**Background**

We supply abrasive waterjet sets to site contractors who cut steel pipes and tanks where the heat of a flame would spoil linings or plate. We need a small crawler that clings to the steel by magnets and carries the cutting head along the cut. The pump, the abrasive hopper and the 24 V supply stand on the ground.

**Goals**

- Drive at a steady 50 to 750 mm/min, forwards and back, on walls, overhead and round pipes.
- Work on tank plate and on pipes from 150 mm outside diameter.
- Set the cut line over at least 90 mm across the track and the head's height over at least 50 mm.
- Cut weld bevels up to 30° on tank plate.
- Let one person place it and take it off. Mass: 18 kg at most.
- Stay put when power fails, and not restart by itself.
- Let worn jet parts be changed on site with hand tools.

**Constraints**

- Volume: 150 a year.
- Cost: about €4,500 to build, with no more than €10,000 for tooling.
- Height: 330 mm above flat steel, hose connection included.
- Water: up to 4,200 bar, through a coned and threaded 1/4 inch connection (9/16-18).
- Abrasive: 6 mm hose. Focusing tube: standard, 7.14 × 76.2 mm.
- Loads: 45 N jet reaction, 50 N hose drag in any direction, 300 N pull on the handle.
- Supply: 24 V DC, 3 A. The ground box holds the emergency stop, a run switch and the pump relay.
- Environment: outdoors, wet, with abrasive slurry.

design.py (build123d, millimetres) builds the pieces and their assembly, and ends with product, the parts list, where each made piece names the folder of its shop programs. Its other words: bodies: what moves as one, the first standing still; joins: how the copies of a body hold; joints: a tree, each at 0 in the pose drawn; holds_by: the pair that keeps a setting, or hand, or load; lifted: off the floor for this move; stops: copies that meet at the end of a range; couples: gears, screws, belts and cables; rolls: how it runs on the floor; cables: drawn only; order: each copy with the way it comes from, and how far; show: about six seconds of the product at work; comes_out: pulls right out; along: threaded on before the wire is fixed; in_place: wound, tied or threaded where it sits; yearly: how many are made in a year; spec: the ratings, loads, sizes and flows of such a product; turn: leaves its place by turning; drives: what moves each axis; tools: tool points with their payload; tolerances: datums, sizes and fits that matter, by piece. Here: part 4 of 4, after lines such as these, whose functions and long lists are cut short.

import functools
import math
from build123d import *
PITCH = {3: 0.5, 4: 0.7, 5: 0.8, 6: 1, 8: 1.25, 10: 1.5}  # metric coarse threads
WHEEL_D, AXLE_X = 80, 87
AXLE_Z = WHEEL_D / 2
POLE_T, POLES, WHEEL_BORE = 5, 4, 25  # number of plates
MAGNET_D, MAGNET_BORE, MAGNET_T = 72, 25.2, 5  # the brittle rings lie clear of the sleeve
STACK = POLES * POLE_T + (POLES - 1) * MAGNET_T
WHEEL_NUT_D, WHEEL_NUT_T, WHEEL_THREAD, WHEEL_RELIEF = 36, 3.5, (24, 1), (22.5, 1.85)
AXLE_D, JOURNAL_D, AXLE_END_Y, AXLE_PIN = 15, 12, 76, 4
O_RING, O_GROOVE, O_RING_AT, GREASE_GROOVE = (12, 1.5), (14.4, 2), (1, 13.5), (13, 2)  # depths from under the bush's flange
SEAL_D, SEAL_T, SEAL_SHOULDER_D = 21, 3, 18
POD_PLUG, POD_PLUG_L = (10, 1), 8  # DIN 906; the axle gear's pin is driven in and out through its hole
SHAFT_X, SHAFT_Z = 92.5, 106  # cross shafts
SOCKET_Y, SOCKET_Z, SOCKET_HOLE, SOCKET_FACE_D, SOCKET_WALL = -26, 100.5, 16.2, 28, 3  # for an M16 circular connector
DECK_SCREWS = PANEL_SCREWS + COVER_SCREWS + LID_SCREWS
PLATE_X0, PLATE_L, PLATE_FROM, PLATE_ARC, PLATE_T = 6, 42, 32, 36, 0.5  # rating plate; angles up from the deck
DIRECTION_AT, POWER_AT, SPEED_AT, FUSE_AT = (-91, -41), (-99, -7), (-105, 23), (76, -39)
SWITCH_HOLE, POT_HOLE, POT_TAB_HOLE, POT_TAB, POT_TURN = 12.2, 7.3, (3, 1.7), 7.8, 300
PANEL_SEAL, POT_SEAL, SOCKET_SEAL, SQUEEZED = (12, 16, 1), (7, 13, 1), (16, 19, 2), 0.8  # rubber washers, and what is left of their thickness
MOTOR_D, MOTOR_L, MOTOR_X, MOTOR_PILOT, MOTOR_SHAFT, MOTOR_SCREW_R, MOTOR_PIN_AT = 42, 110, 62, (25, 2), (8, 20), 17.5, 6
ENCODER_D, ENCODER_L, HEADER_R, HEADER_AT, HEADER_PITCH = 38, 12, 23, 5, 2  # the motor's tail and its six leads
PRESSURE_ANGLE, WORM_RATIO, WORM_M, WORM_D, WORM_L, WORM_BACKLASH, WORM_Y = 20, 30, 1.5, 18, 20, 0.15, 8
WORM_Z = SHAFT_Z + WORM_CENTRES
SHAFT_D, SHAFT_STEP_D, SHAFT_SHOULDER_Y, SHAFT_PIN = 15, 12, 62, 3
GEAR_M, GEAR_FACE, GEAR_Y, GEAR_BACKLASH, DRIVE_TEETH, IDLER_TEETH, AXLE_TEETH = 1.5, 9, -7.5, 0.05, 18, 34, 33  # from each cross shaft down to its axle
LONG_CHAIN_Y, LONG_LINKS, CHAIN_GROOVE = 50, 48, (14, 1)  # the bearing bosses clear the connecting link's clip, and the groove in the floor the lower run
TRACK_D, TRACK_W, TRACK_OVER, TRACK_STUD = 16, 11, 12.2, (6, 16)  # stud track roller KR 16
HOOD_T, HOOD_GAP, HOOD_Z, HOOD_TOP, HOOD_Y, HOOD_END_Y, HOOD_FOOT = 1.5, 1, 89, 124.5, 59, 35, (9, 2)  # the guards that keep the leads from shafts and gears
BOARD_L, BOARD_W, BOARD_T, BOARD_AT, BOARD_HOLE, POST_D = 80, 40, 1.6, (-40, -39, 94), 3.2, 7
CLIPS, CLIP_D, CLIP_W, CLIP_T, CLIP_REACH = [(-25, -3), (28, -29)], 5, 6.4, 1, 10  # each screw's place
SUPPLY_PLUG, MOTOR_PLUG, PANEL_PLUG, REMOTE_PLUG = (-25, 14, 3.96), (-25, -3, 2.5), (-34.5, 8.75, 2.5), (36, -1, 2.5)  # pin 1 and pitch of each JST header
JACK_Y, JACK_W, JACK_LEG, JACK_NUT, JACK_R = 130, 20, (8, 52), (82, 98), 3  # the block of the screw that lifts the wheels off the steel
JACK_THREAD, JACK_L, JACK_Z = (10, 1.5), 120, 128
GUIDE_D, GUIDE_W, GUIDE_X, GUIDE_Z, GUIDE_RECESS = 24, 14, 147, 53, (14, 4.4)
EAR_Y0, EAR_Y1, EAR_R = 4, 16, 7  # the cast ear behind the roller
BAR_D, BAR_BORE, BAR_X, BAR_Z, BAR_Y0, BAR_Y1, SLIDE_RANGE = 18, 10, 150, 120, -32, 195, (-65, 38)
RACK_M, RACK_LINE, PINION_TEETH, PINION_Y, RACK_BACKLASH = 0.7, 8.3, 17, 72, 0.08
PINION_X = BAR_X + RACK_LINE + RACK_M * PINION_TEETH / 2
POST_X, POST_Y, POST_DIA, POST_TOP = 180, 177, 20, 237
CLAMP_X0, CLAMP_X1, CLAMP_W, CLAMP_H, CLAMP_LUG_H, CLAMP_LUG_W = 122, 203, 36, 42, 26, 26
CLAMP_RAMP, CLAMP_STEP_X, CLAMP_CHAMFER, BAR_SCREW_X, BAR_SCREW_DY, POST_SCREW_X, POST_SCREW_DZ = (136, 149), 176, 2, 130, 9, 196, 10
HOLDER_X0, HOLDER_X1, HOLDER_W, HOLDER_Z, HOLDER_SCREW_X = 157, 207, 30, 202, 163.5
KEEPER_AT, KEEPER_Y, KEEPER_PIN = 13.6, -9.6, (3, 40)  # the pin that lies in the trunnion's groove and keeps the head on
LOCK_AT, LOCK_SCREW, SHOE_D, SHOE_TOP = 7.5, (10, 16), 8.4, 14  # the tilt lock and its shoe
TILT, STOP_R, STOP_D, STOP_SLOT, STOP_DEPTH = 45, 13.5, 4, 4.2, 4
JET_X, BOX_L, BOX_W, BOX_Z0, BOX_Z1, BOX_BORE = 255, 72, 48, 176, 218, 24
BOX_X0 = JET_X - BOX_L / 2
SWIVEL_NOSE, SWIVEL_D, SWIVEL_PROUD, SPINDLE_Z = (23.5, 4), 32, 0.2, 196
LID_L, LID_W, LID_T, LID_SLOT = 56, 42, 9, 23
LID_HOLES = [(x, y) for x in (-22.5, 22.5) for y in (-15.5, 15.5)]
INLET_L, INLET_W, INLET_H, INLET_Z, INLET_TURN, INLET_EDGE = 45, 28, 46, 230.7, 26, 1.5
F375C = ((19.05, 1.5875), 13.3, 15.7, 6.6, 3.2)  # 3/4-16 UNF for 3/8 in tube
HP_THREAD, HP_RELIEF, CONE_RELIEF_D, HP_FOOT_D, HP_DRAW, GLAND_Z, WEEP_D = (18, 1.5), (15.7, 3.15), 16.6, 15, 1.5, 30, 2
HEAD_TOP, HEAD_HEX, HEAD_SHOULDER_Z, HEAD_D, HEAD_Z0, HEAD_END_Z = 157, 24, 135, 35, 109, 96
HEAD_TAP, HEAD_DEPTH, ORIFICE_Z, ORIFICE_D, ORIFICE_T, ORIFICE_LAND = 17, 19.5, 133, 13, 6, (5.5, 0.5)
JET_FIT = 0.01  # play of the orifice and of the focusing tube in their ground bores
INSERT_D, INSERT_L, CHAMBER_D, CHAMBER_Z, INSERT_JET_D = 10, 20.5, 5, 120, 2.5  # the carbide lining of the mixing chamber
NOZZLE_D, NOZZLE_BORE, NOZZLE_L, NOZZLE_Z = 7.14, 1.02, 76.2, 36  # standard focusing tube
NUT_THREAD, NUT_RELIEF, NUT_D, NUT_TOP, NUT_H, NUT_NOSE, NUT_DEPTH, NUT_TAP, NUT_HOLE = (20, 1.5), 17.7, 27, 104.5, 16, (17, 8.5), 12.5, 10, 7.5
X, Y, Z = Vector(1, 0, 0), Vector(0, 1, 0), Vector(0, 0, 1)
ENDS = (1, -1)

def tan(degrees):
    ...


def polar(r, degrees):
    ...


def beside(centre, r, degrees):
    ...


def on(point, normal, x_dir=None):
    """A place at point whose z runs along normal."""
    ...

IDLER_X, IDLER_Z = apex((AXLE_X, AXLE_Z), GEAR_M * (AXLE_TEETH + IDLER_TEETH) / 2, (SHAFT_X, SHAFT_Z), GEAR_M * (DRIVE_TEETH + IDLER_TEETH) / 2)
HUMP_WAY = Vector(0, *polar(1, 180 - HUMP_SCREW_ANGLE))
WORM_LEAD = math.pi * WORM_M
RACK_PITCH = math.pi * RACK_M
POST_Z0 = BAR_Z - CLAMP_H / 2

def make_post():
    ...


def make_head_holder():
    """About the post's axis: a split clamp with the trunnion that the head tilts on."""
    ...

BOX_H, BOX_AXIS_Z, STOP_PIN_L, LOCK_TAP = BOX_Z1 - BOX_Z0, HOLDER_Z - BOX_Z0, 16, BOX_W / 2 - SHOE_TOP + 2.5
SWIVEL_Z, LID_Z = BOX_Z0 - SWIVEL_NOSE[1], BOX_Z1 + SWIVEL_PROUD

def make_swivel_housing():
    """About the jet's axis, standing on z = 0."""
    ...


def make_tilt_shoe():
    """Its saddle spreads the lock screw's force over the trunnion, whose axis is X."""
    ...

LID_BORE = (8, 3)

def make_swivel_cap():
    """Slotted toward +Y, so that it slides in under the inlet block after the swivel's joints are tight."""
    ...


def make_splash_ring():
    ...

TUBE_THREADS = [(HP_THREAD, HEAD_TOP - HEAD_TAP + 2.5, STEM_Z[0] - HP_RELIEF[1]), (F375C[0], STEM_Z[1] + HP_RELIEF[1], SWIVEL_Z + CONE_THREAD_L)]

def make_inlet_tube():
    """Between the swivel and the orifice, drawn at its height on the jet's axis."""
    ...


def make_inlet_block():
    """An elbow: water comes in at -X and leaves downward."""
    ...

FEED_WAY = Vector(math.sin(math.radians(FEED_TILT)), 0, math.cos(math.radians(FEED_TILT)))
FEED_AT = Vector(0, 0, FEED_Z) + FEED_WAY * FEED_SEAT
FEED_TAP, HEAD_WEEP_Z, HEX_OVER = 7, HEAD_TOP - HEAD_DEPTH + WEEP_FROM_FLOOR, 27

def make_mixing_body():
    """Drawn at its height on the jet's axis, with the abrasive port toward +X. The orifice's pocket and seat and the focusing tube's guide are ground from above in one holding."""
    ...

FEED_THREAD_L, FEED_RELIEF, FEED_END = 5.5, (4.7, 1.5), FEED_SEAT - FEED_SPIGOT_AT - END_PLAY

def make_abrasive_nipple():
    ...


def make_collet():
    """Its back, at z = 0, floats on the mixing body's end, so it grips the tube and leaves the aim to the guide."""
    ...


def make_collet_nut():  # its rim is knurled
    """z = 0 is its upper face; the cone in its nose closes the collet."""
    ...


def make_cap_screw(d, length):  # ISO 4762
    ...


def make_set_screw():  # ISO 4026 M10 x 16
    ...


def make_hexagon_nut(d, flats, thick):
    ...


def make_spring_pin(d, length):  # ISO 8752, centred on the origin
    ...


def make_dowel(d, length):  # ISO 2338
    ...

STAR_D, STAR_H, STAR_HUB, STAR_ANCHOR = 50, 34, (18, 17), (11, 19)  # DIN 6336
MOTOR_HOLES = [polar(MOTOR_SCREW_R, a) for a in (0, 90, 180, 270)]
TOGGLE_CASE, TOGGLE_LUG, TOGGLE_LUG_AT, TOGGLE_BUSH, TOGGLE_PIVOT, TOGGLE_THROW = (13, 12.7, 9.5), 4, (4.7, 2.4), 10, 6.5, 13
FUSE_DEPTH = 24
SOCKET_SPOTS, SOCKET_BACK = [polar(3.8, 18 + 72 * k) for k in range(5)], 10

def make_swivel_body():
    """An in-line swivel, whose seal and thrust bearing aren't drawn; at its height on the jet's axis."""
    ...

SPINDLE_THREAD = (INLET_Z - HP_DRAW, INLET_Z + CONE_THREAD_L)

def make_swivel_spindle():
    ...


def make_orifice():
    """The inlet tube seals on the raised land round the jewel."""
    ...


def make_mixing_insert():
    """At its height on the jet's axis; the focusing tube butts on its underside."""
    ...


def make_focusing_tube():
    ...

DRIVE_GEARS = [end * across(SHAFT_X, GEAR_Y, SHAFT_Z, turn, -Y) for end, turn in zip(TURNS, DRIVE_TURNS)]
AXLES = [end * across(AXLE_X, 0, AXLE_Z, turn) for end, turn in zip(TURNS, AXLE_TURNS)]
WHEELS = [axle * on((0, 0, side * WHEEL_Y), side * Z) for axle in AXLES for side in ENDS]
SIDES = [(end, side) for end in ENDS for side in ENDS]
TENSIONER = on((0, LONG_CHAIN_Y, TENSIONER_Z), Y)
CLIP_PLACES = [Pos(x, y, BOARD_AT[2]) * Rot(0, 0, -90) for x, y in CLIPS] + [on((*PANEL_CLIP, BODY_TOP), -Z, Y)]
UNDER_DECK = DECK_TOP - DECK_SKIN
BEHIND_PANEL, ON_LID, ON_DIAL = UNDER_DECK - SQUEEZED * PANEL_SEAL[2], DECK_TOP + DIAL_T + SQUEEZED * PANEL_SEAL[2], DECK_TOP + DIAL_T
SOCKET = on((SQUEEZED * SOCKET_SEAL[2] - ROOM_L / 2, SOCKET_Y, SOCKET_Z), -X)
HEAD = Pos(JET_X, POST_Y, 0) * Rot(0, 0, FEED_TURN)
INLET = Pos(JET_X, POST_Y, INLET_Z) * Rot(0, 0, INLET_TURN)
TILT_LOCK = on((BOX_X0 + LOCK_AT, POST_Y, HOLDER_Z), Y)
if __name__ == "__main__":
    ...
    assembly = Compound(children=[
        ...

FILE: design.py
        *[Pos(BAR_SCREW_X, POST_Y + side * BAR_SCREW_DY, BAR_Z + CLAMP_LUG_H / 2) * make_cap_screw(5, 25) for side in ENDS],  # Clamp screw
        *[on((POST_SCREW_X, POST_Y + CLAMP_LUG_W / 2, BAR_Z + side * POST_SCREW_DZ), Y) * make_cap_screw(5, 25) for side in ENDS],  # Clamp screw
        Pos(POST_X, POST_Y, POST_Z0) * make_post(),  # Post-1
        Pos(POST_X, POST_Y, HOLDER_Z) * make_head_holder(),  # Head holder-1
        on((HOLDER_SCREW_X, POST_Y + HOLDER_W / 2, HOLDER_Z), Y) * make_cap_screw(6, 25),  # Holder screw-1
        Pos(JET_X, POST_Y, BOX_Z0) * make_swivel_housing(),  # Swivel housing-1
        on((BOX_X0 - STOP_DEPTH + 1, POST_Y, HOLDER_Z - STOP_R), X) * make_dowel(STOP_D, STOP_PIN_L),  # Tilt stop pin-1
        TILT_LOCK * make_tilt_shoe(),  # Tilt shoe-1
        TILT_LOCK * Pos(0, 0, SHOE_TOP + LOCK_SCREW[1]) * make_set_screw(),  # Tilt lock screw-1
        TILT_LOCK * Pos(0, 0, BOX_W / 2) * make_hexagon_nut(LOCK_SCREW[0], 16, 5),  # Tilt lock nut-1
        Pos(BOX_X0 + KEEPER_AT, POST_Y + KEEPER_Y, BOX_Z0 + BOX_H / 2) * make_spring_pin(*KEEPER_PIN),  # Head keeper pin-1
        Pos(JET_X, POST_Y, 0) * make_swivel_body(),  # Swivel body-1
        Pos(JET_X, POST_Y, 0) * make_swivel_spindle(),  # Swivel spindle-1
        Pos(JET_X, POST_Y, LID_Z) * make_swivel_cap(),  # Swivel cap-1
        *[Pos(JET_X + x, POST_Y + y, LID_Z + LID_T - LID_BORE[1]) * make_cap_screw(4, 12) for x, y in LID_HOLES],  # Swivel cap screw
        HEAD * make_inlet_tube(),  # Inlet tube-1
        Pos(JET_X, POST_Y, LID_Z + LID_T + 0.3) * make_splash_ring(),  # Splash ring-1
        INLET * make_inlet_block(),  # Inlet block-1
        HEAD * make_mixing_body(),  # Mixing body-1
        HEAD * Pos(0, 0, ORIFICE_Z) * make_orifice(),  # Orifice-1
        HEAD * make_mixing_insert(),  # Mixing insert-1
        HEAD * on(FEED_AT, FEED_WAY, Y) * make_abrasive_nipple(),  # Abrasive nipple-1
        HEAD * Pos(0, 0, NOZZLE_Z) * make_focusing_tube(),  # Focusing tube-1
        HEAD * on((0, 0, HEAD_END_Z), -Z) * make_collet(),  # Collet-1
        HEAD * Pos(0, 0, NUT_TOP) * make_collet_nut(),  # Collet nut-1
    ])


# ======================================================================== Product
def copies(name, *numbers):
    return [f"{name}-{n}" for n in numbers]


def made(name, material, finish, **more):
    return {name: {"folder": name.lower().replace(" ", "_"), "material": material, "finish": finish, **more}}


def bought(names, what, material=None, finish=None, grams=None, **more):
    known = {"material": material, "finish": finish, "grams": grams}
    return {name: {"bought": what, **{k: v for k, v in known.items() if v}, **more} for name in names.split(", ")}


def screws(names, what):
    return bought(names, what, "stainless steel A2", STAINLESS)


def thread(male, size, z0, z1, x=0, y=0):
    return {"male": male, "d": size[0], "pitch": size[1], "from": [x, y, z0], "to": [x, y, z1]}


def put(names, way, travel, **more):
    return {"put": [names] if isinstance(names, str) else names, "from": list(way), "travel": travel, **more}


def led(names, *path, **more):
    return {"put": [names] if isinstance(names, str) else names, "path": [list(move) for move in path], **more}


def group(name, first, *steps):
    return {"group": name, "steps": [{"put": first.split(", ")}, *steps]}


def hinge(name, parent, at, axis, **more):
    return {"name": name, "type": "hinge", "on": parent, "moves": name, "at": list(at), "axis": list(axis), **more}


def wire(colour, d, leaves, arrives, *points):
    """A lead from its first point to its last, with the ways in which it leaves and arrives."""
    p = [Vector(point) for point in points]
    ways = [Vector(leaves), *((b - a).normalized() + (c - b).normalized() for a, b, c in zip(p, p[1:], p[2:])), Vector(arrives)]
    return {"d": d, "finish": f"{colour} plastic", "through": [["frame", list(point), list(way.normalized())] for point, way in zip(p, ways)]}


def plates(n):
    return copies("Pole plate", *range(POLES * (n - 1) + 1, POLES * n + 1))


def magnets(n):
    return copies("Ring magnet", *range((POLES - 1) * (n - 1) + 1, (POLES - 1) * n + 1))


def wheel_copies(n):
    return [f"Wheel sleeve-{n}", f"Wheel nut-{n}", f"Wheel pin-{n}", *plates(n), *magnets(n)]


def wheel_steps(n):
    out = WHEELS[n - 1].z_axis.direction
    stack = [name for pair in zip(plates(n), magnets(n) + [f"Wheel nut-{n}"]) for name in pair]
    return [group(f"wheel {n}", f"Wheel sleeve-{n}", *[put(name, out, 45) for name in stack]), put(f"@wheel {n}", -Z, 90)]


def rings(n, bearing="Shaft"):
    return [f"{bearing} bearing inner ring-{n}", f"{bearing} bearing outer ring-{n}"]


def lug(at, row, dx=0, dy=0):
    """A tag on a toggle's near side."""
    return at[0] + row * TOGGLE_LUG_AT[0] + dx, at[1] - TOGGLE_LUG_AT[1] + dy, BEHIND_PANEL - TOGGLE_CASE[2] - TOGGLE_LUG + 1


def plug_pin(plug, pin, up=0, ahead=0):
    return BOARD_AT[0] + plug[0] + ahead, BOARD_AT[1] + plug[1] - (pin - 1) * plug[2], BOARD_AT[2] + BOARD_T + up


def through_clip(n):
    """The way forward through a clip's loop."""
    return [tuple((CLIP_PLACES[n - 1] * Pos(CLIP_REACH, k * CLIP_W, CLIP_D / 2 + CLIP_T)).position) for k in (-1, 1)]


def strand(way, aside, over):
    """The points of one lead of a bundle, so far beside and over the bundle's way."""
    p = [Vector(point) for point in way]
    runs = [(b - a).normalized() for a, b in zip(p, p[1:])]
    heads = [(a + b).normalized() for a, b in zip(runs[:1] + runs, runs + runs[-1:])]
    return [point + (up := head.cross(Y).normalized()) * over + up.cross(head) * aside for point, head in zip(p, heads)]


def fold(x, y, z0, z1, way):
    """A half turn of a service loop, from the height z0 to z1, that bulges that way along X."""
    r = (z1 - z0) / 2
    return [(x - way * r, y, z0), *[(x + way * out, y, z0 + r + up) for out, up in (polar(r, a) for a in range(-90, 91, 45))], (x - way * r, y, z1)]


def from_socket(pin):
    """From a pin of the socket up and over the rear drive's guard."""
    x, y = SOCKET_SPOTS[pin - 1]
    start, lane = (SOCKET * Pos(x, y, -SOCKET_BACK)).position, SOCKET_Y + x
    r, over = 5.5, [beside((-SHAFT_X, SHAFT_Z), SHAFT_D / 2 + HOOD_GAP + HOOD_T + 2.5, a) for a in (135, 100, 65)]
    return [start, (start.X + r, lane, start.Z + r), *[(along, lane, z) for along, z in over]]


def into_plug(plug, pin, high, ahead):
    return [plug_pin(plug, pin, high, ahead), plug_pin(plug, pin, high - 7), plug_pin(plug, pin)]


def panel_lead(colour, pin, arrives, *points):
    """From J3 forward and back again, a loop that lets the panel be lifted and unplugged, through the panel's clip, and on through the points."""
    rear, front = through_clip(3)
    place = polar(1.5, 360 * pin / 7) if pin < 8 else (0, 0)
    loop = strand([(-48, front[1], 111), *fold(-22, front[1], 111, front[2], 1), front, rear], *place)
    return wire(colour, 1.3, Z, arrives, *[plug_pin(PANEL_PLUG, pin, up, ahead) for up, ahead in ((0, 0), (12, 0), (18.5, 8))], *loop, *points)


def motor_lead(colour, pin):
    x, y, z, r = MOTOR_X - MOTOR_L + HEADER_AT, WORM_Y - HEADER_R, WORM_Z + (pin - 3.5) * HEADER_PITCH, 4 + 1.5 * pin
    return wire(colour, 1.3, -Y, -Z, (x, y, z), (x, y - r, z - r), (x - 1, y - r, 120), (x - 14 + 1.5 * pin, -36, 109), *into_plug(MOTOR_PLUG, pin, 15, 6))


def remote_lead(colour, socket_pin, pin):
    along = strand([*TO_CLIP, (-8, -16, 100)], *polar(1.5, 60 + 60 * pin))
    return wire(colour, 1.3, X, -Z, *from_socket(socket_pin), *along, (8 + 1.5 * pin, -28, 108), *into_plug(REMOTE_PLUG, pin, 17, 7))


def fuse_loop(side):
    """From the front clip to a tag of the fuse holder, folded so that the lid lifts 80 clear with the leads on."""
    y, z = through_clip(2)[1][1:]
    tag = Vector(FUSE_TAGS[side > 0])
    return [*strand([*through_clip(2), *fold(54, y, z, z + 12, 1), *fold(32, y, z + 12, z + 24, -1), (56, y, z + 24)], side, 0), tag + Vector(-9, 0, 6), tag]


PAINT, ALUMINIUM, ANODISED, STAINLESS, CHROME, PHOSPHATED = "#a89c86 paint", "anodised aluminium", "#2a2a2c anodised", "stainless steel", "chrome", "blackened steel"
AL_CAST, AL_BAR, AL_SHEET, BRONZE, BRASS, FOAM, NITRILE = "aluminium A356", "aluminium 6061-T6", "aluminium 5052-H32", "phosphor bronze", "brass C360", "foam", "rubber NBR"
MILD_STEEL, C45, CHROME_STEEL, SS303, SS304, SS420 = "mild steel S235", "steel C45", "alloy steel 42CrMo4", "stainless steel 303", "stainless steel 304", "stainless steel 420"
SS316, SS_SPRING, GEAR_STEEL, SHAFT_STEEL, NYLON = "stainless steel 316", "stainless spring steel 301", "case-hardening steel 16MnCr5", "hardened shaft steel", "PA12"
TRACK_NAME = f"stud track roller KR 16 PP, {TRACK_D} x {TRACK_W}, M6, needle bearing, sealed"
MOTOR_NAME = f"planetary gear motor {MOTOR_D} mm, 24 V 2.3 A, 36:1, 165 rpm, 1.7 N m, with Hall encoder, cross-drilled shaft and 6-pin plug"
SWIVEL_NAME = f"in-line high-pressure water swivel {SWIVEL_D} mm, 4200 bar, F375C port with weep hole and coned 3/4-16 spindle, spanner flats on both, stainless"
STAR_NAME = f"star knob {STAR_D}, M{JACK_THREAD[0]}x{JACK_L} stainless stud with locking patch, DIN 6336"
DIRECTION_NAME, POWER_NAME = (f"sealed toggle switch M12, {kind}, 6 A 28 V DC, IP67" for kind in ("on-off-on, DPDT", "on-off, DPST"))
POT_NAME = "sealed rotary potentiometer 16 mm, 10k linear, D shaft 20, M7, IP67"
PIN_WAYS = [place.x_axis.direction for place in AXLES]
TO_CLIP = [(-72, -17, 113), (-52, -13, 101), *through_clip(1)]
FUSE_TAGS = [(FUSE_AT[0] - 1.4, FUSE_AT[1] + side * 3, ON_LID - FUSE_DEPTH - 3.5) for side in (-1, 1)]
POT_TAGS = [(SPEED_AT[0] + 17.5, SPEED_AT[1] + 5 * k, BEHIND_PANEL - 3.55) for k in (-1, 0, 1)]
CROSS_SHAFTS, ON_SHAFTS = ["Front cross shaft-1", "Rear cross shaft-1"], ["Shaft sprocket", "Shaft sprocket pin", "Drive gear", "Drive gear pin"]
POWER_LEVER = Vector(-tan(TOGGLE_THROW), 0, 1)
JET = (JET_X, POST_Y, NOZZLE_Z)

product = {
    "name": "Magnetic-wheel crawler for waterjet cutting of pipes and tanks",
    "yearly": 150,
    "pieces": {
        **made("Body", AL_CAST, PAINT), **made("Motor cover", AL_CAST, PAINT), **made("Control panel", AL_BAR, PAINT), **made("Front lid", AL_BAR, PAINT),
        # The three deck seals are closed-cell EPDM with an adhesive face.
        **made("Deck gasket", FOAM, "black rubber"), **made("Front seam seal", FOAM, "black rubber"), **made("Rear seam seal", FOAM, "black rubber"),
        **made("Rating plate", AL_SHEET, ANODISED), **made("Direction dial", AL_SHEET, ANODISED), **made("Power dial", AL_SHEET, ANODISED), **made("Speed dial", AL_SHEET, ANODISED),
        **made("Pole plate", MILD_STEEL, "#3c3c3e nickel plated steel"), **made("Axle", SS420, STAINLESS), **made("Axle bush", BRONZE, "bronze"),
        **made("Wheel sleeve", SS303, STAINLESS, threads=[thread(True, WHEEL_THREAD, STACK, STACK + WHEEL_NUT_T)]),
        **made("Wheel nut", SS303, STAINLESS, threads=[thread(False, WHEEL_THREAD, 0, WHEEL_NUT_T)]),
        **made("Axle gear", GEAR_STEEL, PHOSPHATED), **made("Idler gear", GEAR_STEEL, PHOSPHATED), **made("Drive gear", GEAR_STEEL, PHOSPHATED), **made("Shaft sprocket", C45, PHOSPHATED),
        **made("Idler bush", BRONZE, "bronze"), **made("Idler shaft", SHAFT_STEEL, "steel"), **made("Tensioner bracket", AL_BAR, "aluminium"),
        **made("Front drive guard", NYLON, "black plastic"), **made("Rear drive guard", NYLON, "black plastic"), **made("Fuse plate", AL_SHEET, ALUMINIUM),
        **made("Front cross shaft", C45, PHOSPHATED), **made("Rear cross shaft", C45, PHOSPHATED), **made("Bearing cap", AL_BAR, PAINT),
        **made("Worm shaft", CHROME_STEEL, PHOSPHATED), **made("Pilot ring", AL_BAR, "aluminium"),
        **made("Gear case", AL_BAR, "aluminium"), **made("Case plug", AL_BAR, "aluminium"), **made("Speed board", "FR4", "green"),
        **made("Handle", SS304, "polished stainless steel"), **made("Safety eye", SS304, STAINLESS), **made("Guard", AL_SHEET, "#c8cad4 paint"), **made("Splash plate", SS304, "dark grey paint"),
        **made("Guide roller", SS420, STAINLESS), **made("Release block", AL_BAR, ALUMINIUM, threads=[thread(False, JACK_THREAD, *JACK_NUT, y=JACK_Y)]),
        **made("Bar bracket", AL_CAST, "#9a9a98 paint"), **made("Guide key", BRONZE, "bronze"), **made("Key wedge", BRONZE, "bronze"), **made("Cross bar", SS303, "polished stainless steel"),
        **made("Slide pinion", SS420, STAINLESS), **made("Pinion bush", BRONZE, "bronze"), **made("Slide knob", AL_BAR, "polished aluminium"),
        **made("Cross clamp", AL_BAR, ALUMINIUM), **made("Post", SS303, "polished stainless steel"), **made("Head holder", AL_BAR, ALUMINIUM),
        **made("Swivel housing", AL_BAR, ALUMINIUM), **made("Swivel cap", AL_BAR, ALUMINIUM), **made("Splash ring", NITRILE, "black rubber"), **made("Tilt shoe", BRASS, "brass"),
        # The three pressure parts are cut from cold-worked 316 bar (yield 690 MPa or more), as 60,000 psi fittings are. Their threads take anti-seize, and each head is proved at 6300 bar.
        **made("Inlet tube", SS316, STAINLESS, threads=[thread(True, *each) for each in TUBE_THREADS]),
        **made("Inlet block", SS316, "#55565a steel", threads=[thread(False, F375C[0], 0, F375C[1])]),
        **made("Mixing body", SS316, STAINLESS, threads=[thread(False, HP_THREAD, HEAD_TOP - HEAD_TAP, HEAD_TOP), thread(True, NUT_THREAD, HEAD_END_Z, HEAD_Z0 - HP_RELIEF[1]),
                                                        {"male": False, "d": 6, "pitch": 1, "from": list(FEED_AT), "to": list(FEED_AT - FEED_WAY * FEED_TAP)}]),
        **made("Abrasive nipple", SS303, STAINLESS, threads=[thread(True, (6, 1), -FEED_THREAD_L, -FEED_RELIEF[1])]),
        **made("Collet", BRASS, "brass"), **made("Collet nut", SS303, STAINLESS, threads=[thread(False, NUT_THREAD, -NUT_TAP, 0)]),
        **bought("Ring magnet", f"ring magnet {MAGNET_D} x {MAGNET_BORE} x {MAGNET_T}, magnetised along, neodymium, nickel and epoxy coated", "neodymium", "black paint", 134),
        **bought("Axle seal", f"rotary shaft seal {AXLE_D} x {SEAL_D} x {SEAL_T}, type G, nbr", "rubber NBR", "black rubber", 1),
        **bought("Bush O-ring", f"ORING {O_RING[0]}x{O_RING[1]}", NITRILE, "black rubber"),
        **bought("Wheel pin", "slotted spring pin ISO 8752 4 x 30, heavy duty, stainless", SS_SPRING, STAINLESS, 1.8),
        **bought("Axle gear pin", "slotted spring pin ISO 8752 4 x 24, heavy duty", "spring steel", "blackened steel", 1.4),
        **bought("Shaft sprocket pin", "slotted spring pin ISO 8752 3 x 16, heavy duty", "spring steel", "blackened steel", 0.5),
        **bought("Knob pin", "slotted spring pin ISO 8752 3 x 16, heavy duty, stainless", SS_SPRING, STAINLESS, 0.5),
        **bought("Drive gear pin", "slotted spring pin ISO 8752 3 x 20, heavy duty", "spring steel", "blackened steel", 0.7),
        **bought("Worm wheel pin", "slotted spring pin ISO 8752 3 x 26, heavy duty", "spring steel", "blackened steel", 0.9),
        **bought("Motor worm pin", "slotted spring pin ISO 8752 3 x 14, heavy duty", "spring steel", "blackened steel", 0.5),
        **bought("Slow worm wheel", f"throated worm wheel, module {WORM_M}, {WORM_RATIO} teeth, for a right-hand single-start worm of {WORM_D} mm, bronze CuSn12, bore {SHAFT_D} H7 with pin hole", BRONZE, "bronze", 200),
        **bought("Head keeper pin", "slotted spring pin ISO 8752 3 x 40, heavy duty, stainless", SS_SPRING, STAINLESS, 1.3),
        **bought("Worm circlip", "shaft circlip DIN 471 15 x 1, groove 14.3 x 1.1", "spring steel", "blackened spring steel", 0.7, flexible=True),
        **bought("Pod plug", "taper screw plug DIN906 M10x1, stainless, hexagon socket 5", SS304, STAINLESS, 3.9, threads=[thread(True, POD_PLUG, -POD_PLUG_L, 0)]),
        **bought("Tensioner roller", TRACK_NAME, "bearing steel 100Cr6", "steel", 10),
        **bought("Tensioner stud", TRACK_NAME, "bearing steel 100Cr6", "steel", 9, threads=[thread(True, (6, 1), -TRACK_OVER / 2 - TRACK_STUD[1], -(TRACK_OVER + TRACK_STUD[1]) / 2)]),
        **bought("Long chain", f"roller chain 06B-1, simplex, {LONG_LINKS} pitches", "steel", "blackened steel", 187),
        # The ball bearings are the sealed kind (2RS)
        **bought("Shaft bearing inner ring, Shaft bearing outer ring", "BEARING 6900"),
        **bought("Worm rear bearing inner ring, Worm rear bearing outer ring", "BEARING 6902"), **bought("Worm front bearing inner ring, Worm front bearing outer ring", "BEARING 688"),
        **bought("Motor", MOTOR_NAME, "steel", "zinc steel", 690, threads=[thread(False, (4, PITCH[4]), 0, -8, x, y) for x, y in MOTOR_HOLES]),
        **bought("Motor shaft", MOTOR_NAME, "steel", "steel", 14),
        **bought("Swivel body", SWIVEL_NAME, SS420, STAINLESS, 195, threads=[thread(False, F375C[0], SWIVEL_Z, SWIVEL_Z + F375C[1])]),
        **bought("Swivel spindle", SWIVEL_NAME, SS420, STAINLESS, 100, threads=[thread(True, F375C[0], *SPINDLE_THREAD)]),
        **bought("Release knob", STAR_NAME, "pa6, glass-filled", "black plastic", 34), **bought("Release screw", STAR_NAME, SS304, STAINLESS, 88, threads=[thread(True, JACK_THREAD, -JACK_L, 0)]),
        **bought("Supply socket", "DC power inlet socket 24 V: sealed circular connector M16, 5 pins, rear mount, 6 A, IP67", "zinc alloy, nickel plated", "nickel", 12, threads=[thread(True, (16, 1), 0, 13.5)]),
        **{name: {"bought": "rubber sealing washer {} x {} x {}, nbr".format(*size), "material": NITRILE, "finish": "black rubber", "grams": 0.1 * size[2]}
           for name, size in (("Socket seal", SOCKET_SEAL), ("Panel seal", PANEL_SEAL), ("Potentiometer seal", POT_SEAL))},
        **bought("Socket nut", "thin panel nut M16x1, hexagon 19, 2.5 thick, brass", "brass", "nickel", 2, threads=[thread(False, (16, 1), 0, 2.5)]),
        **bought("Direction switch", DIRECTION_NAME, "brass", "nickel", 12, threads=[thread(True, (12, 1), 0.5, TOGGLE_BUSH)]),
        **bought("Direction lever", DIRECTION_NAME, "brass", CHROME, 4),
        **bought("Power switch", POWER_NAME, "brass", "nickel", 12, threads=[thread(True, (12, 1), 0.5, TOGGLE_BUSH)]),
        **bought("Power lever", POWER_NAME, "brass", CHROME, 4),
        **bought("Panel nut", "thin panel nut M12x1, hexagon 14, 2 thick, brass", "brass", "nickel", 1, threads=[thread(False, (12, 1), 0, 2)]),
        **bought("Speed potentiometer", POT_NAME, "zinc steel", "zinc steel", 6.5, threads=[thread(True, (7, 0.75), 1, 7)]),
        **bought("Potentiometer shaft", POT_NAME, "aluminium", ALUMINIUM, 1.6),
        **bought("Potentiometer nut", "thin panel nut M7x0.75, hexagon 10, 2 thick, brass", "brass", "nickel", 0.8, threads=[thread(False, (7, 0.75), 0, 2)]),
        **bought("Speed knob", "control knob for shaft 6 mm D, 25 x 17, black", "abs", "matt black plastic", 4),
        **bought("Fuse holder", "sealed panel fuse holder M12, IP67, with screw cap and fuse 5 x 20, T 2 A", "PBT", "black plastic", 7, threads=[thread(True, (12, 1), -11, 0)]),
        **bought("Cable clip", f"nylon P-clip for a {CLIP_D} mm bundle, {CLIP_W} wide, for an M3 screw", "PA6", "white plastic", 0.3),
        **bought("Splash spacer", "round spacer M4 x 10, bore 4.3, outside 8, aluminium", "aluminium", ALUMINIUM, 1),
        **bought("Roller screw", "shoulder screw 8 x 10, M6, ISO 7379, stainless", SS303, STAINLESS, 11, threads=[thread(True, (6, 1), -11, -2.6)]),
        **bought("Wing screw", "wing screw M6 x 25 with a tall boss, 39 across, stainless", SS304, CHROME, 18, threads=[thread(True, (6, 1), -25, 0)]),
        **bought("Orifice", "waterjet orifice 0.33 mm, sapphire in a ground steel carrier 13 x 6", SS420, STAINLESS, 6),
        **bought("Mixing insert", "waterjet mixing chamber insert 10 x 20.5 for a 7.14 tube, tungsten carbide", "tungsten carbide", "#3a3a3c steel", 19),
        **bought("Focusing tube", "waterjet focusing tube 7.14 x 1.02 x 76.2, tungsten carbide", "tungsten carbide", "#3a3a3c steel", 42),
        **screws("Cap screw", "ISO10642 M3x10"), **screws("Board screw, Clip screw, Drive guard screw", "ISO4762 M3x6"), **screws("Cover screw", "ISO7380 M3x4"), **screws("Deck screw", "ISO4762 M4x10"),
        **screws("Swivel cap screw", "ISO4762 M4x12"), **screws("Motor screw", "ISO4762 M4x20"), **screws("Key screw", "ISO4762 M5x12"), **screws("Idler screw, Tensioner screw", "ISO4762 M4x16"), **screws("Clamp screw, Case screw", "ISO4762 M5x25"),
        **screws("Sleeve screw", "ISO4762 M6x12"), **screws("Bracket screw", "ISO4762 M6x16"), **screws("Handle screw, Block screw, Eye screw", "ISO4762 M6x20"), **screws("Holder screw", "ISO4762 M6x25"),
        **screws("Splash screw", "ISO7380 M4x20"), **screws("Guard screw", "ISO7380 M6x12"), **screws("Tilt lock screw", "ISO4026 M10x16"), **screws("Splash nut", "ISO10511 M4"),
        **screws("Tensioner nut", "ISO4035 M6"), **screws("Tilt lock nut", "ISO4035 M10"), **screws("Washer, Tensioner washer, Eye washer", "ISO7089 M6"), **bought("Case dowel, Tilt stop pin", "ISO2338 4x16", SS303, STAINLESS),
    },
    "bodies": {
        "frame": ["Body-1"],
        "front axle": ["Axle-1", "Axle gear-1", "Axle gear pin-1", *wheel_copies(1), *wheel_copies(2)],
        "rear axle": ["Axle-2", "Axle gear-2", "Axle gear pin-2", *wheel_copies(3), *wheel_copies(4)],
        "front shaft": ["Front cross shaft-1", "Slow worm wheel-1", "Worm wheel pin-1", *[f"{name}-1" for name in ON_SHAFTS], *copies("Shaft bearing inner ring", 1, 2)],
        "rear shaft": ["Rear cross shaft-1", *[f"{name}-2" for name in ON_SHAFTS], *copies("Shaft bearing inner ring", 3, 4)],
        "front idler": ["Idler gear-1", "Idler bush-1"],
        "rear idler": ["Idler gear-2", "Idler bush-2"],
        "tensioner": ["Tensioner roller-1"],
        "worm shaft": ["Worm shaft-1", "Motor shaft-1", "Motor worm pin-1", "Worm circlip-1", "Worm rear bearing inner ring-1", "Worm front bearing inner ring-1"],
        "release": ["Release screw-1", "Release knob-1"],
        "guide roller": ["Guide roller-1"],
        "direction": ["Direction lever-1"],
        "power": ["Power lever-1"],
        "speed": ["Potentiometer shaft-1", "Speed knob-1"],
        "slide knob": ["Slide pinion-1", "Slide knob-1", "Knob pin-1"],
        "cross slide": ["Cross bar-1"],
        "lean": ["Cross clamp-1", "Post-1", *copies("Clamp screw", 1, 2, 3, 4)],
        "height": ["Head holder-1", "Holder screw-1"],
        "tilt": ["Swivel housing-1", "Tilt stop pin-1", "Head keeper pin-1", "Tilt shoe-1", "Tilt lock screw-1", "Tilt lock nut-1", "Swivel body-1", "Swivel cap-1", *copies("Swivel cap screw", 1, 2, 3, 4),
                 "Inlet tube-1", "Mixing body-1", "Orifice-1", "Mixing insert-1", "Abrasive nipple-1", "Focusing tube-1", "Collet-1", "Collet nut-1"],
        "hose swivel": ["Swivel spindle-1", "Splash ring-1", "Inlet block-1"],
    },
    # Every screw but the wing, clamp, holder, tilt lock and release screws goes in with thread lock. The bearing caps, the handle's ends, the safety eye's feet, the pod plugs, and the bracket and cover screws are bedded in sealant.
    # The gear case and the axle and idler bushes are packed with grease as they are built, and the spur gears, the chain and the bar's key are greased. None of these is listed
    "joins": [
        *[[f"{name}-{n}", "Body-1", "press"] for name in ("Axle bush", "Axle seal") for n in (1, 2, 3, 4)],
        *[[f"Wheel pin-{n}", f"Wheel sleeve-{n}", "press"] for n in (1, 2, 3, 4)], *[[f"Wheel pin-{n}", f"Axle-{(n + 1) // 2}", "press"] for n in (1, 2, 3, 4)],
        *[[f"Axle gear pin-{n}", f"{name}-{n}", "press"] for name in ("Axle", "Axle gear") for n in (1, 2)],
        *[[f"{name} pin-{n}", other, "press"] for name in ("Shaft sprocket", "Drive gear") for n in (1, 2) for other in (f"{name}-{n}", CROSS_SHAFTS[n - 1])],
        *[[f"Shaft bearing inner ring-{n}", CROSS_SHAFTS[n > 2], "press"] for n in (1, 2, 3, 4)],
        ["Case plug-1", "Gear case-1", "press"], *[[f"Worm {end} bearing inner ring-1", "Worm shaft-1", "press"] for end in ("rear", "front")],
        *[[f"Idler bush-{n}", f"Idler gear-{n}", "press"] for n in (1, 2)], ["Head keeper pin-1", "Swivel housing-1", "press"], ["Fuse plate-1", "Front lid-1", "glue"],
        ["Worm wheel pin-1", "Slow worm wheel-1", "press"], ["Worm wheel pin-1", "Front cross shaft-1", "press"], ["Motor worm pin-1", "Motor shaft-1", "press"],
        ["Knob pin-1", "Slide knob-1", "press"], ["Knob pin-1", "Slide pinion-1", "press"], ["Pinion bush-1", "Bar bracket-1", "press"],
        ["Case dowel-1", "Body-1", "press"], ["Case dowel-2", "Body-1", "press"], ["Tilt stop pin-1", "Swivel housing-1", "press"],  # with retaining compound as well
        ["Speed knob-1", "Potentiometer shaft-1", "press"], ["Splash ring-1", "Swivel spindle-1", "press"],  # pushed on and stretched on by hand
        *[[name, f"Wheel sleeve-{n}", "glue"] for n in (1, 2, 3, 4) for name in (*plates(n), f"Wheel nut-{n}")],  # retaining compound and thread lock
        *[[name, "Motor cover-1", "glue"] for name in ("Rating plate-1", "Front seam seal-1", "Rear seam seal-1")], ["Deck gasket-1", "Body-1", "glue"],
        ["Cross clamp-1", "Post-1", "clamp"],
        ["Collet-1", "Focusing tube-1", "press"],  # the slit collet only springs onto the tube; its nut then drives it into the cone, which clamps it
    ],
    "joints": [
        hinge("front axle", "frame", (AXLE_X, 0, AXLE_Z), Y), hinge("rear axle", "frame", (-AXLE_X, 0, AXLE_Z), Y),
        hinge("front shaft", "frame", (SHAFT_X, 0, SHAFT_Z), Y), hinge("rear shaft", "frame", (-SHAFT_X, 0, SHAFT_Z), Y),
        hinge("front idler", "frame", (IDLER_X, GEAR_Y, IDLER_Z), Y), hinge("rear idler", "frame", (-IDLER_X, -GEAR_Y, IDLER_Z), Y),
        hinge("worm shaft", "frame", (SHAFT_X, WORM_Y, WORM_Z), X), hinge("tensioner", "frame", TENSIONER.position, Y),
        {"name": "release", "type": "screw", "on": "frame", "moves": "release", "at": [0, JACK_Y, JACK_NUT[1]], "axis": list(-Z), "pitch": JACK_THREAD[1],
         "range": [360 * travel / JACK_THREAD[1] for travel in (JACK_Z - JACK_L - JACK_NUT[1] - 1, JACK_Z - JACK_NUT[1])], "comes_out": True, "lifted": True},
        hinge("guide roller", "frame", (GUIDE_X, EAR_Y0, GUIDE_Z), Y),
        hinge("direction", "frame", (*DIRECTION_AT, BEHIND_PANEL + TOGGLE_PIVOT), Y, range=[-TOGGLE_THROW, TOGGLE_THROW], holds_by=["Direction switch-1", "Direction lever-1"]),
        hinge("power", "frame", (*POWER_AT, BEHIND_PANEL + TOGGLE_PIVOT), Y, range=[0, 2 * TOGGLE_THROW], holds_by=["Power switch-1", "Power lever-1"]),
        hinge("speed", "frame", (*SPEED_AT, UNDER_DECK), -Z, range=[-POT_TURN / 2, POT_TURN / 2], holds_by=["Speed potentiometer-1", "Potentiometer shaft-1"]),
        hinge("slide knob", "frame", (PINION_X, PINION_Y, BAR_Z), Z),
        {"name": "cross slide", "type": "slide", "on": "frame", "moves": "cross slide", "at": [BAR_X, PINION_Y, BAR_Z], "axis": list(Y), "range": list(SLIDE_RANGE), "holds_by": ["Bar bracket-1", "Cross bar-1"]},
        # The cross clamp could turn right round on the bar; its range is what the work and the hoses leave
        {"name": "lean", "type": "turn-slide", "on": "cross slide", "moves": "lean", "at": [BAR_X, POST_Y, BAR_Z], "axis": list(Y),
         "range": {"slide": [-75.5, 30], "turn": [-45, 65]}, "comes_out": True, "lifted": True, "holds_by": ["Cross clamp-1", "Cross bar-1"]},
        {"name": "height", "type": "turn-slide", "on": "lean", "moves": "height", "at": [POST_X, POST_Y, HOLDER_Z], "axis": list(Z),
         "range": {"slide": [-46, 18], "turn": [-55, 150]}, "comes_out": True, "lifted": True, "holds_by": ["Head holder-1", "Post-1"]},
        hinge("tilt", "height", (BOX_X0, POST_Y, HOLDER_Z), X, range=[-TILT, TILT], holds_by=["Tilt shoe-1", "Head holder-1"]),
        hinge("hose swivel", "tilt", (JET_X, POST_Y, HOLDER_Z), Z),  # it turns freely and keeps no setting: the high-pressure hose leads the inlet block, and the head stays clamped
    ],
    "stops": [
        *[{"joint": "cross slide", "at": end, "between": ["Cross bar-1", "Guide key-1"]} for end in SLIDE_RANGE],
        *[{"joint": "tilt", "at": end * TILT, "between": ["Tilt stop pin-1", "Head holder-1"]} for end in ENDS],
    ],
    "couples": [
        {"follows": "front idler", "drive": "front axle", "ratio": -AXLE_TEETH / IDLER_TEETH, "between": ["Idler gear-1", "Axle gear-1"]},
        {"follows": "front shaft", "drive": "front idler", "ratio": -IDLER_TEETH / DRIVE_TEETH, "between": ["Drive gear-1", "Idler gear-1"]},
        {"follows": "rear shaft", "drive": "front shaft", "between": ["Shaft sprocket-2", "Shaft sprocket-1"], "belt": "Long chain-1"},
        {"follows": "rear idler", "drive": "rear shaft", "ratio": -DRIVE_TEETH / IDLER_TEETH, "between": ["Idler gear-2", "Drive gear-2"]},
        {"follows": "rear axle", "drive": "rear idler", "ratio": -IDLER_TEETH / AXLE_TEETH, "between": ["Axle gear-2", "Idler gear-2"]},
        {"follows": "worm shaft", "drive": "front shaft", "ratio": -WORM_RATIO, "between": ["Worm shaft-1", "Slow worm wheel-1"]},
        {"follows": "slide knob", "drive": "cross slide", "ratio": -360 / (RACK_PITCH * PINION_TEETH), "between": ["Slide pinion-1", "Cross bar-1"]},
    ],
    # The jet must run down the middle of the focusing tube: the tube's guide is the datum of the orifice's pocket and seat.
    "tolerances": {"Mixing body": {"general": "ISO 2768-mK", "datums": [[(NOZZLE_D + JET_FIT) / 2, 0, NUT_TOP], [0, (ORIFICE_D + INSERT_D) / 4, ORIFICE_Z]],
                                   "features": [{"at": [0, (NOZZLE_D + JET_FIT) / 2, NUT_TOP], "size": "H6", "ra": 0.4},
                                                {"at": [0, (ORIFICE_D + JET_FIT) / 2, ORIFICE_Z + 2], "size": "H6", "position": 0.01, "ra": 0.4}]}},
    "rolls": {"along": list(X), "wheels": [["front axle" if n < 3 else "rear axle", *plates(n)] for n in (1, 2, 3, 4)], "driven_by": "front axle"},
    # The board holds the motor to 2 A, which is 1.45 N m at the worm and, through 55:1 at 38% (worm 43.5, ball bearings 98, spur gears and idler 93, chain 97), the peak at the axle.
    "drives": [{"joint": "front axle", "by": ["Motor-1", "Motor shaft-1"], "rated": 15, "peak": 30, "speed": 18}],
    "tools": [{"on": "Focusing tube-1", "at": list(JET), "payload_kg": 5}],  # it carries nothing but the drag of its hoses and the jet's reaction

    # One rail: 24 V 3 A from the remote supply, which also holds the stop button, comes in at the socket and runs through the fuse to J1 of the speed board, and from J3 through the power switch and back.
    # The board's bridge drives the motor, and its controller reads the motor's encoder, both on J2; the direction switch and the speed potentiometer hang on J3. The worm holds the car, so there is no brake.
    # The socket's other three pins go to J4: forward and back from the remote's run switch, and the ready line, which holds the remote's pump relay in and lets go on a stall or a loss of power.
    # The four plugs differ. The leads pull off the fuse holder's tags; plug housings and push-on sleeves aren't drawn
    "cables": [
        wire("red", 1.8, X, X, *from_socket(1), *strand([*TO_CLIP, (2, -15, 96), (12, -30, 96)], 1.2, -1), *fuse_loop(1)),
        wire("red", 1.8, -X, -Z, *fuse_loop(-1)[::-1], (10, -31, 98), (1, -16, 98), *strand(through_clip(1), 1, 1)[::-1], (-46, -13, 105), (-53, -21, 115), *into_plug(SUPPLY_PLUG, 1, 23, 6)),
        wire("black", 1.8, X, -Z, *from_socket(3), *into_plug(SUPPLY_PLUG, 2, 23, -7)),
        *[remote_lead(colour, socket_pin, pin) for pin, (colour, socket_pin) in enumerate((("white", 5), ("brown", 2), ("green", 4)), 1)],
        *[motor_lead(colour, pin) for pin, colour in enumerate(("orange", "blue", "black", "red", "yellow", "white"), 1)],
        panel_lead("red", 1, Y, (-82, -31, 123), (-99, -22, 121), lug(POWER_AT, -1, dy=-1)),
        panel_lead("red", 2, Y, (-81, -29, 124), (-95, -20, 121), lug(POWER_AT, 0, dy=-1)),
        panel_lead("black", 4, Y, (-79, -46, 121), (-86, -53, 118), lug(DIRECTION_AT, 0, dy=-1)),
        panel_lead("white", 7, -X, lug(DIRECTION_AT, 1, dx=0.4)),
        panel_lead("brown", 8, Y, (-79, -49, 122), (-89, -56, 118), lug(DIRECTION_AT, -1, dy=-1)),
        *[panel_lead(colour, pin, -X, (-79 + 1.5 * k, -31, 126 + k), (-79 + 1.5 * k, tag[1] - 8, 127), tag) for k, (colour, pin, tag) in enumerate(zip(("black", "green", "red"), (3, 6, 5), POT_TAGS))],
    ],
    "order": [
        {"put": ["Body-1"]},
        *[led(f"Axle seal-{n}", side * 10 * Y, -70 * Z) for n, (_, side) in enumerate(SIDES, 1)],
        # A fixture under the body carries the wheels, and by a stem through each pod's plug hole the gear's hub, in line with the bores until the axles are through.
        put(copies("Axle gear", 1, 2), Z, 125),
        *[step for n in (1, 2, 3, 4) for step in wheel_steps(n)],  # stacked in a screw jig, like poles facing
        put(copies("Axle", 1, 2), -Y, 160),
        *[step for n, (_, side) in enumerate(SIDES, 1) for step in (
            group(f"bush {n}", f"Axle bush-{n}", put(f"Bush O-ring-{2 * n - 1}", side * Y, 5), put(f"Bush O-ring-{2 * n}", -side * Y, 5)), put(f"@bush {n}", side * Y, 25))],
        *[put(f"Axle gear pin-{n}", -PIN_WAYS[n - 1], 60) for n in (1, 2)], put(copies("Pod plug", 1, 2), -Z, 15),
        *[put(copies("Wheel pin", 2 * n - 1, 2 * n), -PIN_WAYS[n - 1], 60) for n in (1, 2)],
        put(["Handle-1", "Safety eye-1"], -Y, 20), led(copies("Washer", 1, 2) + copies("Eye washer", 1, 2), 16 * Y, 40 * Z), led(copies("Handle screw", 1, 2) + copies("Eye screw", 1, 2), 30 * Y, 40 * Z),
        group("socket", "Supply socket-1", put("Socket seal-1", -X, 20)), led("@socket", 20 * X, 40 * Z), put("Socket nut-1", -X, 20),
        *[step for n, end in enumerate(ENDS, 1) for step in (
            group(f"idler {n}", f"Idler gear-{n}", put(f"Idler bush-{n}", -end * Y, 20), put(f"Idler shaft-{n}", -end * Y, 30)),
            put(f"@idler {n}", Z, 75, turn={"at": [end * 110, 0, IDLER_Z], "axis": list(end * Y), "angle": 2.3}))],  # it rolls into mesh as it drops
        put(copies("Idler screw", 1, 2, 3, 4), Z, 60), *[led(f"Drive gear-{n}", 4 * (end * X + Z), 40 * Z) for n, end in enumerate(ENDS, 1)],
        group("gear", "Gear case-1", put("Slow worm wheel-1", Y, 25), put("Case plug-1", Y, 20),
              group("worm", "Worm shaft-1", put(rings(1, "Worm rear"), -X, 15), put("Worm circlip-1", -X, 5)),
              put("@worm", -X, 55, lead=WORM_LEAD, at=[SHAFT_X, WORM_Y, WORM_Z]), put(rings(1, "Worm front"), X, 15), put("Pilot ring-1", -X, 10)),
        put(copies("Case dowel", 1, 2), Z, 50), put("@gear", Z, 60), put(copies("Case screw", 1, 2), Z, 50),
        put(copies("Shaft sprocket", 1, 2), Z, 50), put(CROSS_SHAFTS, -Y, 150),
        *[put(rings(n), side * Y, 25) for n, (_, side) in enumerate(SIDES, 1)],  # pressed by the inner ring
        put(copies("Bearing cap", 1, 3), Y, 15), put(copies("Bearing cap", 2, 4), -Y, 15),
        put(copies("Cap screw", 1, 2, 3, 7, 8, 9), Y, 15), put(copies("Cap screw", 4, 5, 6, 10, 11, 12), -Y, 15),
        *[put([f"Shaft sprocket pin-{n}", f"Drive gear pin-{n}"], DRIVE_GEARS[n - 1].x_axis.direction, 40) for n in (1, 2)], put("Worm wheel pin-1", Z, 40),
        {"put": ["Long chain-1"], "in_place": "wound"},  # its connecting link goes in with the clip outboard, and is drawn as a plain one
        group("tensioner", "Tensioner stud-1, Tensioner roller-1", *[put(name, -Y, 20) for name in ("Tensioner washer-1", "Tensioner bracket-1", "Tensioner washer-2", "Tensioner nut-1")]),
        put("@tensioner", Z, 40), put(copies("Tensioner screw", 1, 2), Z, 50),
        put(["Front drive guard-1", "Rear drive guard-1"], Z, 40), put(copies("Drive guard screw", 1, 2, 3, 4), Z, 45),
        put("Speed board-1", Z, 40), put(copies("Cable clip", 1, 2), Z, 40), put(copies("Board screw", 1, 2, 3, 4) + copies("Clip screw", 1, 2), Z, 45),
        group("motor", "Motor-1, Motor shaft-1", put("Motor worm pin-1", Z, 20)), led("@motor", -22 * X, 50 * Z), put(copies("Motor screw", 1, 2), X, 20),
        put("Deck gasket-1", Z, 50), put("Motor cover-1", Z, 50), put(["Front seam seal-1", "Rear seam seal-1"], Z, 50), put("Rating plate-1", (0, *polar(1, 180 - PLATE_FROM - PLATE_ARC / 2)), 10),
        put(copies("Cover screw", 1, 2), HUMP_WAY, 10),
        group("panel", "Control panel-1", put(["Direction dial-1", "Power dial-1", "Speed dial-1"], Z, 10), put(["Panel seal-1", "Panel seal-2", "Potentiometer seal-1"], -Z, 10), put(["Direction switch-1", "Direction lever-1"], -Z, 40),
              led(["Power switch-1", "Power lever-1"], -10.5 * Z, -25 * POWER_LEVER),
              put(["Speed potentiometer-1", "Potentiometer shaft-1"], -Z, 30), put(["Panel nut-1", "Potentiometer nut-1"], Z, 30), led("Panel nut-2", 6.5 * Z, 25 * POWER_LEVER), put("Speed knob-1", Z, 20),
              put("Cable clip-3", -Z, 10), put("Clip screw-3", -Z, 15)),
        led("@panel", -2 * X, 50 * Z),
        group("lid", "Front lid-1", put("Fuse plate-1", Z, 10), put("Panel seal-3", Z, 10), put("Fuse holder-1", Z, 35), put("Panel nut-3", -Z, 30)), led("@lid", X, 50 * Z),
        put(copies("Deck screw", *range(1, len(DECK_SCREWS) + 1)), Z, 20),
        group("guard", "Guard-1", put(copies("Splash spacer", 1, 2, 3, 4), Y, 10), put(copies("Splash plate", 1, 2), Y, 10), put(copies("Splash screw", 1, 2, 3, 4), Y, 25), put(copies("Splash nut", 1, 2, 3, 4), -Y, 10)),
        led("@guard", 5 * Y, 170 * Z), put(copies("Guard screw", 1, 2), Y, 20),
        put("Release block-1", Y, 20), put(copies("Block screw", 1, 2), Y, 25), put(["Release screw-1", "Release knob-1"], Z, 90),
        put("Guide roller-1", X, 30), put("Roller screw-1", -Y, 30),
        put("Bar bracket-1", X, 20), put(copies("Washer", 3, 4, 5), X, 20), put(copies("Bracket screw", 1, 2, 3) + ["Sleeve screw-1"], X, 50),
        group("bar", "Cross bar-1", put("Guide key-1", -X, 10), put("Key wedge-1", -X, 15)), put("@bar", -Y, 190), put(copies("Key screw", 1, 2), Z, 20), put("Wing screw-1", Z, 30),
        put("Slide pinion-1", Z, 35), put("Pinion bush-1", Z, 35), put("Slide knob-1", Z, 25), put("Knob pin-1", X, 25),
        put("Cross clamp-1", Y, 45), put(copies("Clamp screw", 1, 2), Z, 30), put("Post-1", Z, 50), put(copies("Clamp screw", 3, 4), Y, 30),
        put("Head holder-1", Z, 60), put("Holder screw-1", Y, 30),
        # Both cone joints are drawn to 68 N m on the bench: the block against the spindle's hexagon, the tube against the flats of the swivel's body.
        group("head", "Swivel housing-1", put("Tilt stop pin-1", -X, 15),
              group("swivel", "Swivel body-1, Swivel spindle-1", put("Splash ring-1", Z, 25), put("Inlet block-1", Z, 25), put("Inlet tube-1", -Z, 25)), put("@swivel", Z, 85),
              put("Swivel cap-1", -Y, 45), put(copies("Swivel cap screw", 1, 2, 3, 4), Z, 70),
              group("mixer", "Mixing body-1", put("Mixing insert-1", Z, 50), put("Orifice-1", Z, 30), put("Abrasive nipple-1", (HEAD * Pos(FEED_WAY)).position - HEAD.position, 20)), put("@mixer", -Z, 25),
              put("Focusing tube-1", -Z, 25), put("Collet-1", -Z, 75), put("Collet nut-1", -Z, 75)),
        put("@head", X, 25), put("Head keeper pin-1", -Z, 45), put("Tilt shoe-1", Y, 20), put("Tilt lock screw-1", Y, 20), put("Tilt lock nut-1", Y, 10),
    ],
    "show": [
        {"move": {"cross slide": -45, "lean.turn": -15, "height.turn": 30, "tilt": 30}, "seconds": 1},
        {"move": {"cross slide": 20, "lean.turn": 0, "height.turn": 0, "tilt": 0, "height.slide": -32, "hose swivel": 60}, "seconds": 1.2},
        {"move": {"direction": TOGGLE_THROW, "power": 2 * TOGGLE_THROW, "speed": 100}, "seconds": 0.6},
        {"move": {"front axle": 360}, "seconds": 3.2, "steady": True},
    ],
    "spec": {
        "grams": 16000,
        "volts": 24, "watts": 70, "use": "outdoor, wet",
        "flows": [{"of": "water", "bar": 4200, "in": list((INLET * Pos(2 - INLET_L / 2, 0, GLAND_Z)).position), "out": [JET_X, POST_Y, NOZZLE_Z + 2], "bore": 0.3}],
        "loads": [{"on": "Focusing tube-1", "newtons": 45, "way": list(Z), "at": list(JET)}, {"on": "Inlet block-1", "newtons": 50, "way": list(-X)},
                  {"on": "Handle-1", "newtons": 300, "way": list(-Y)}, {"joint": "front axle", "newton_metres": 15}],
    },
}
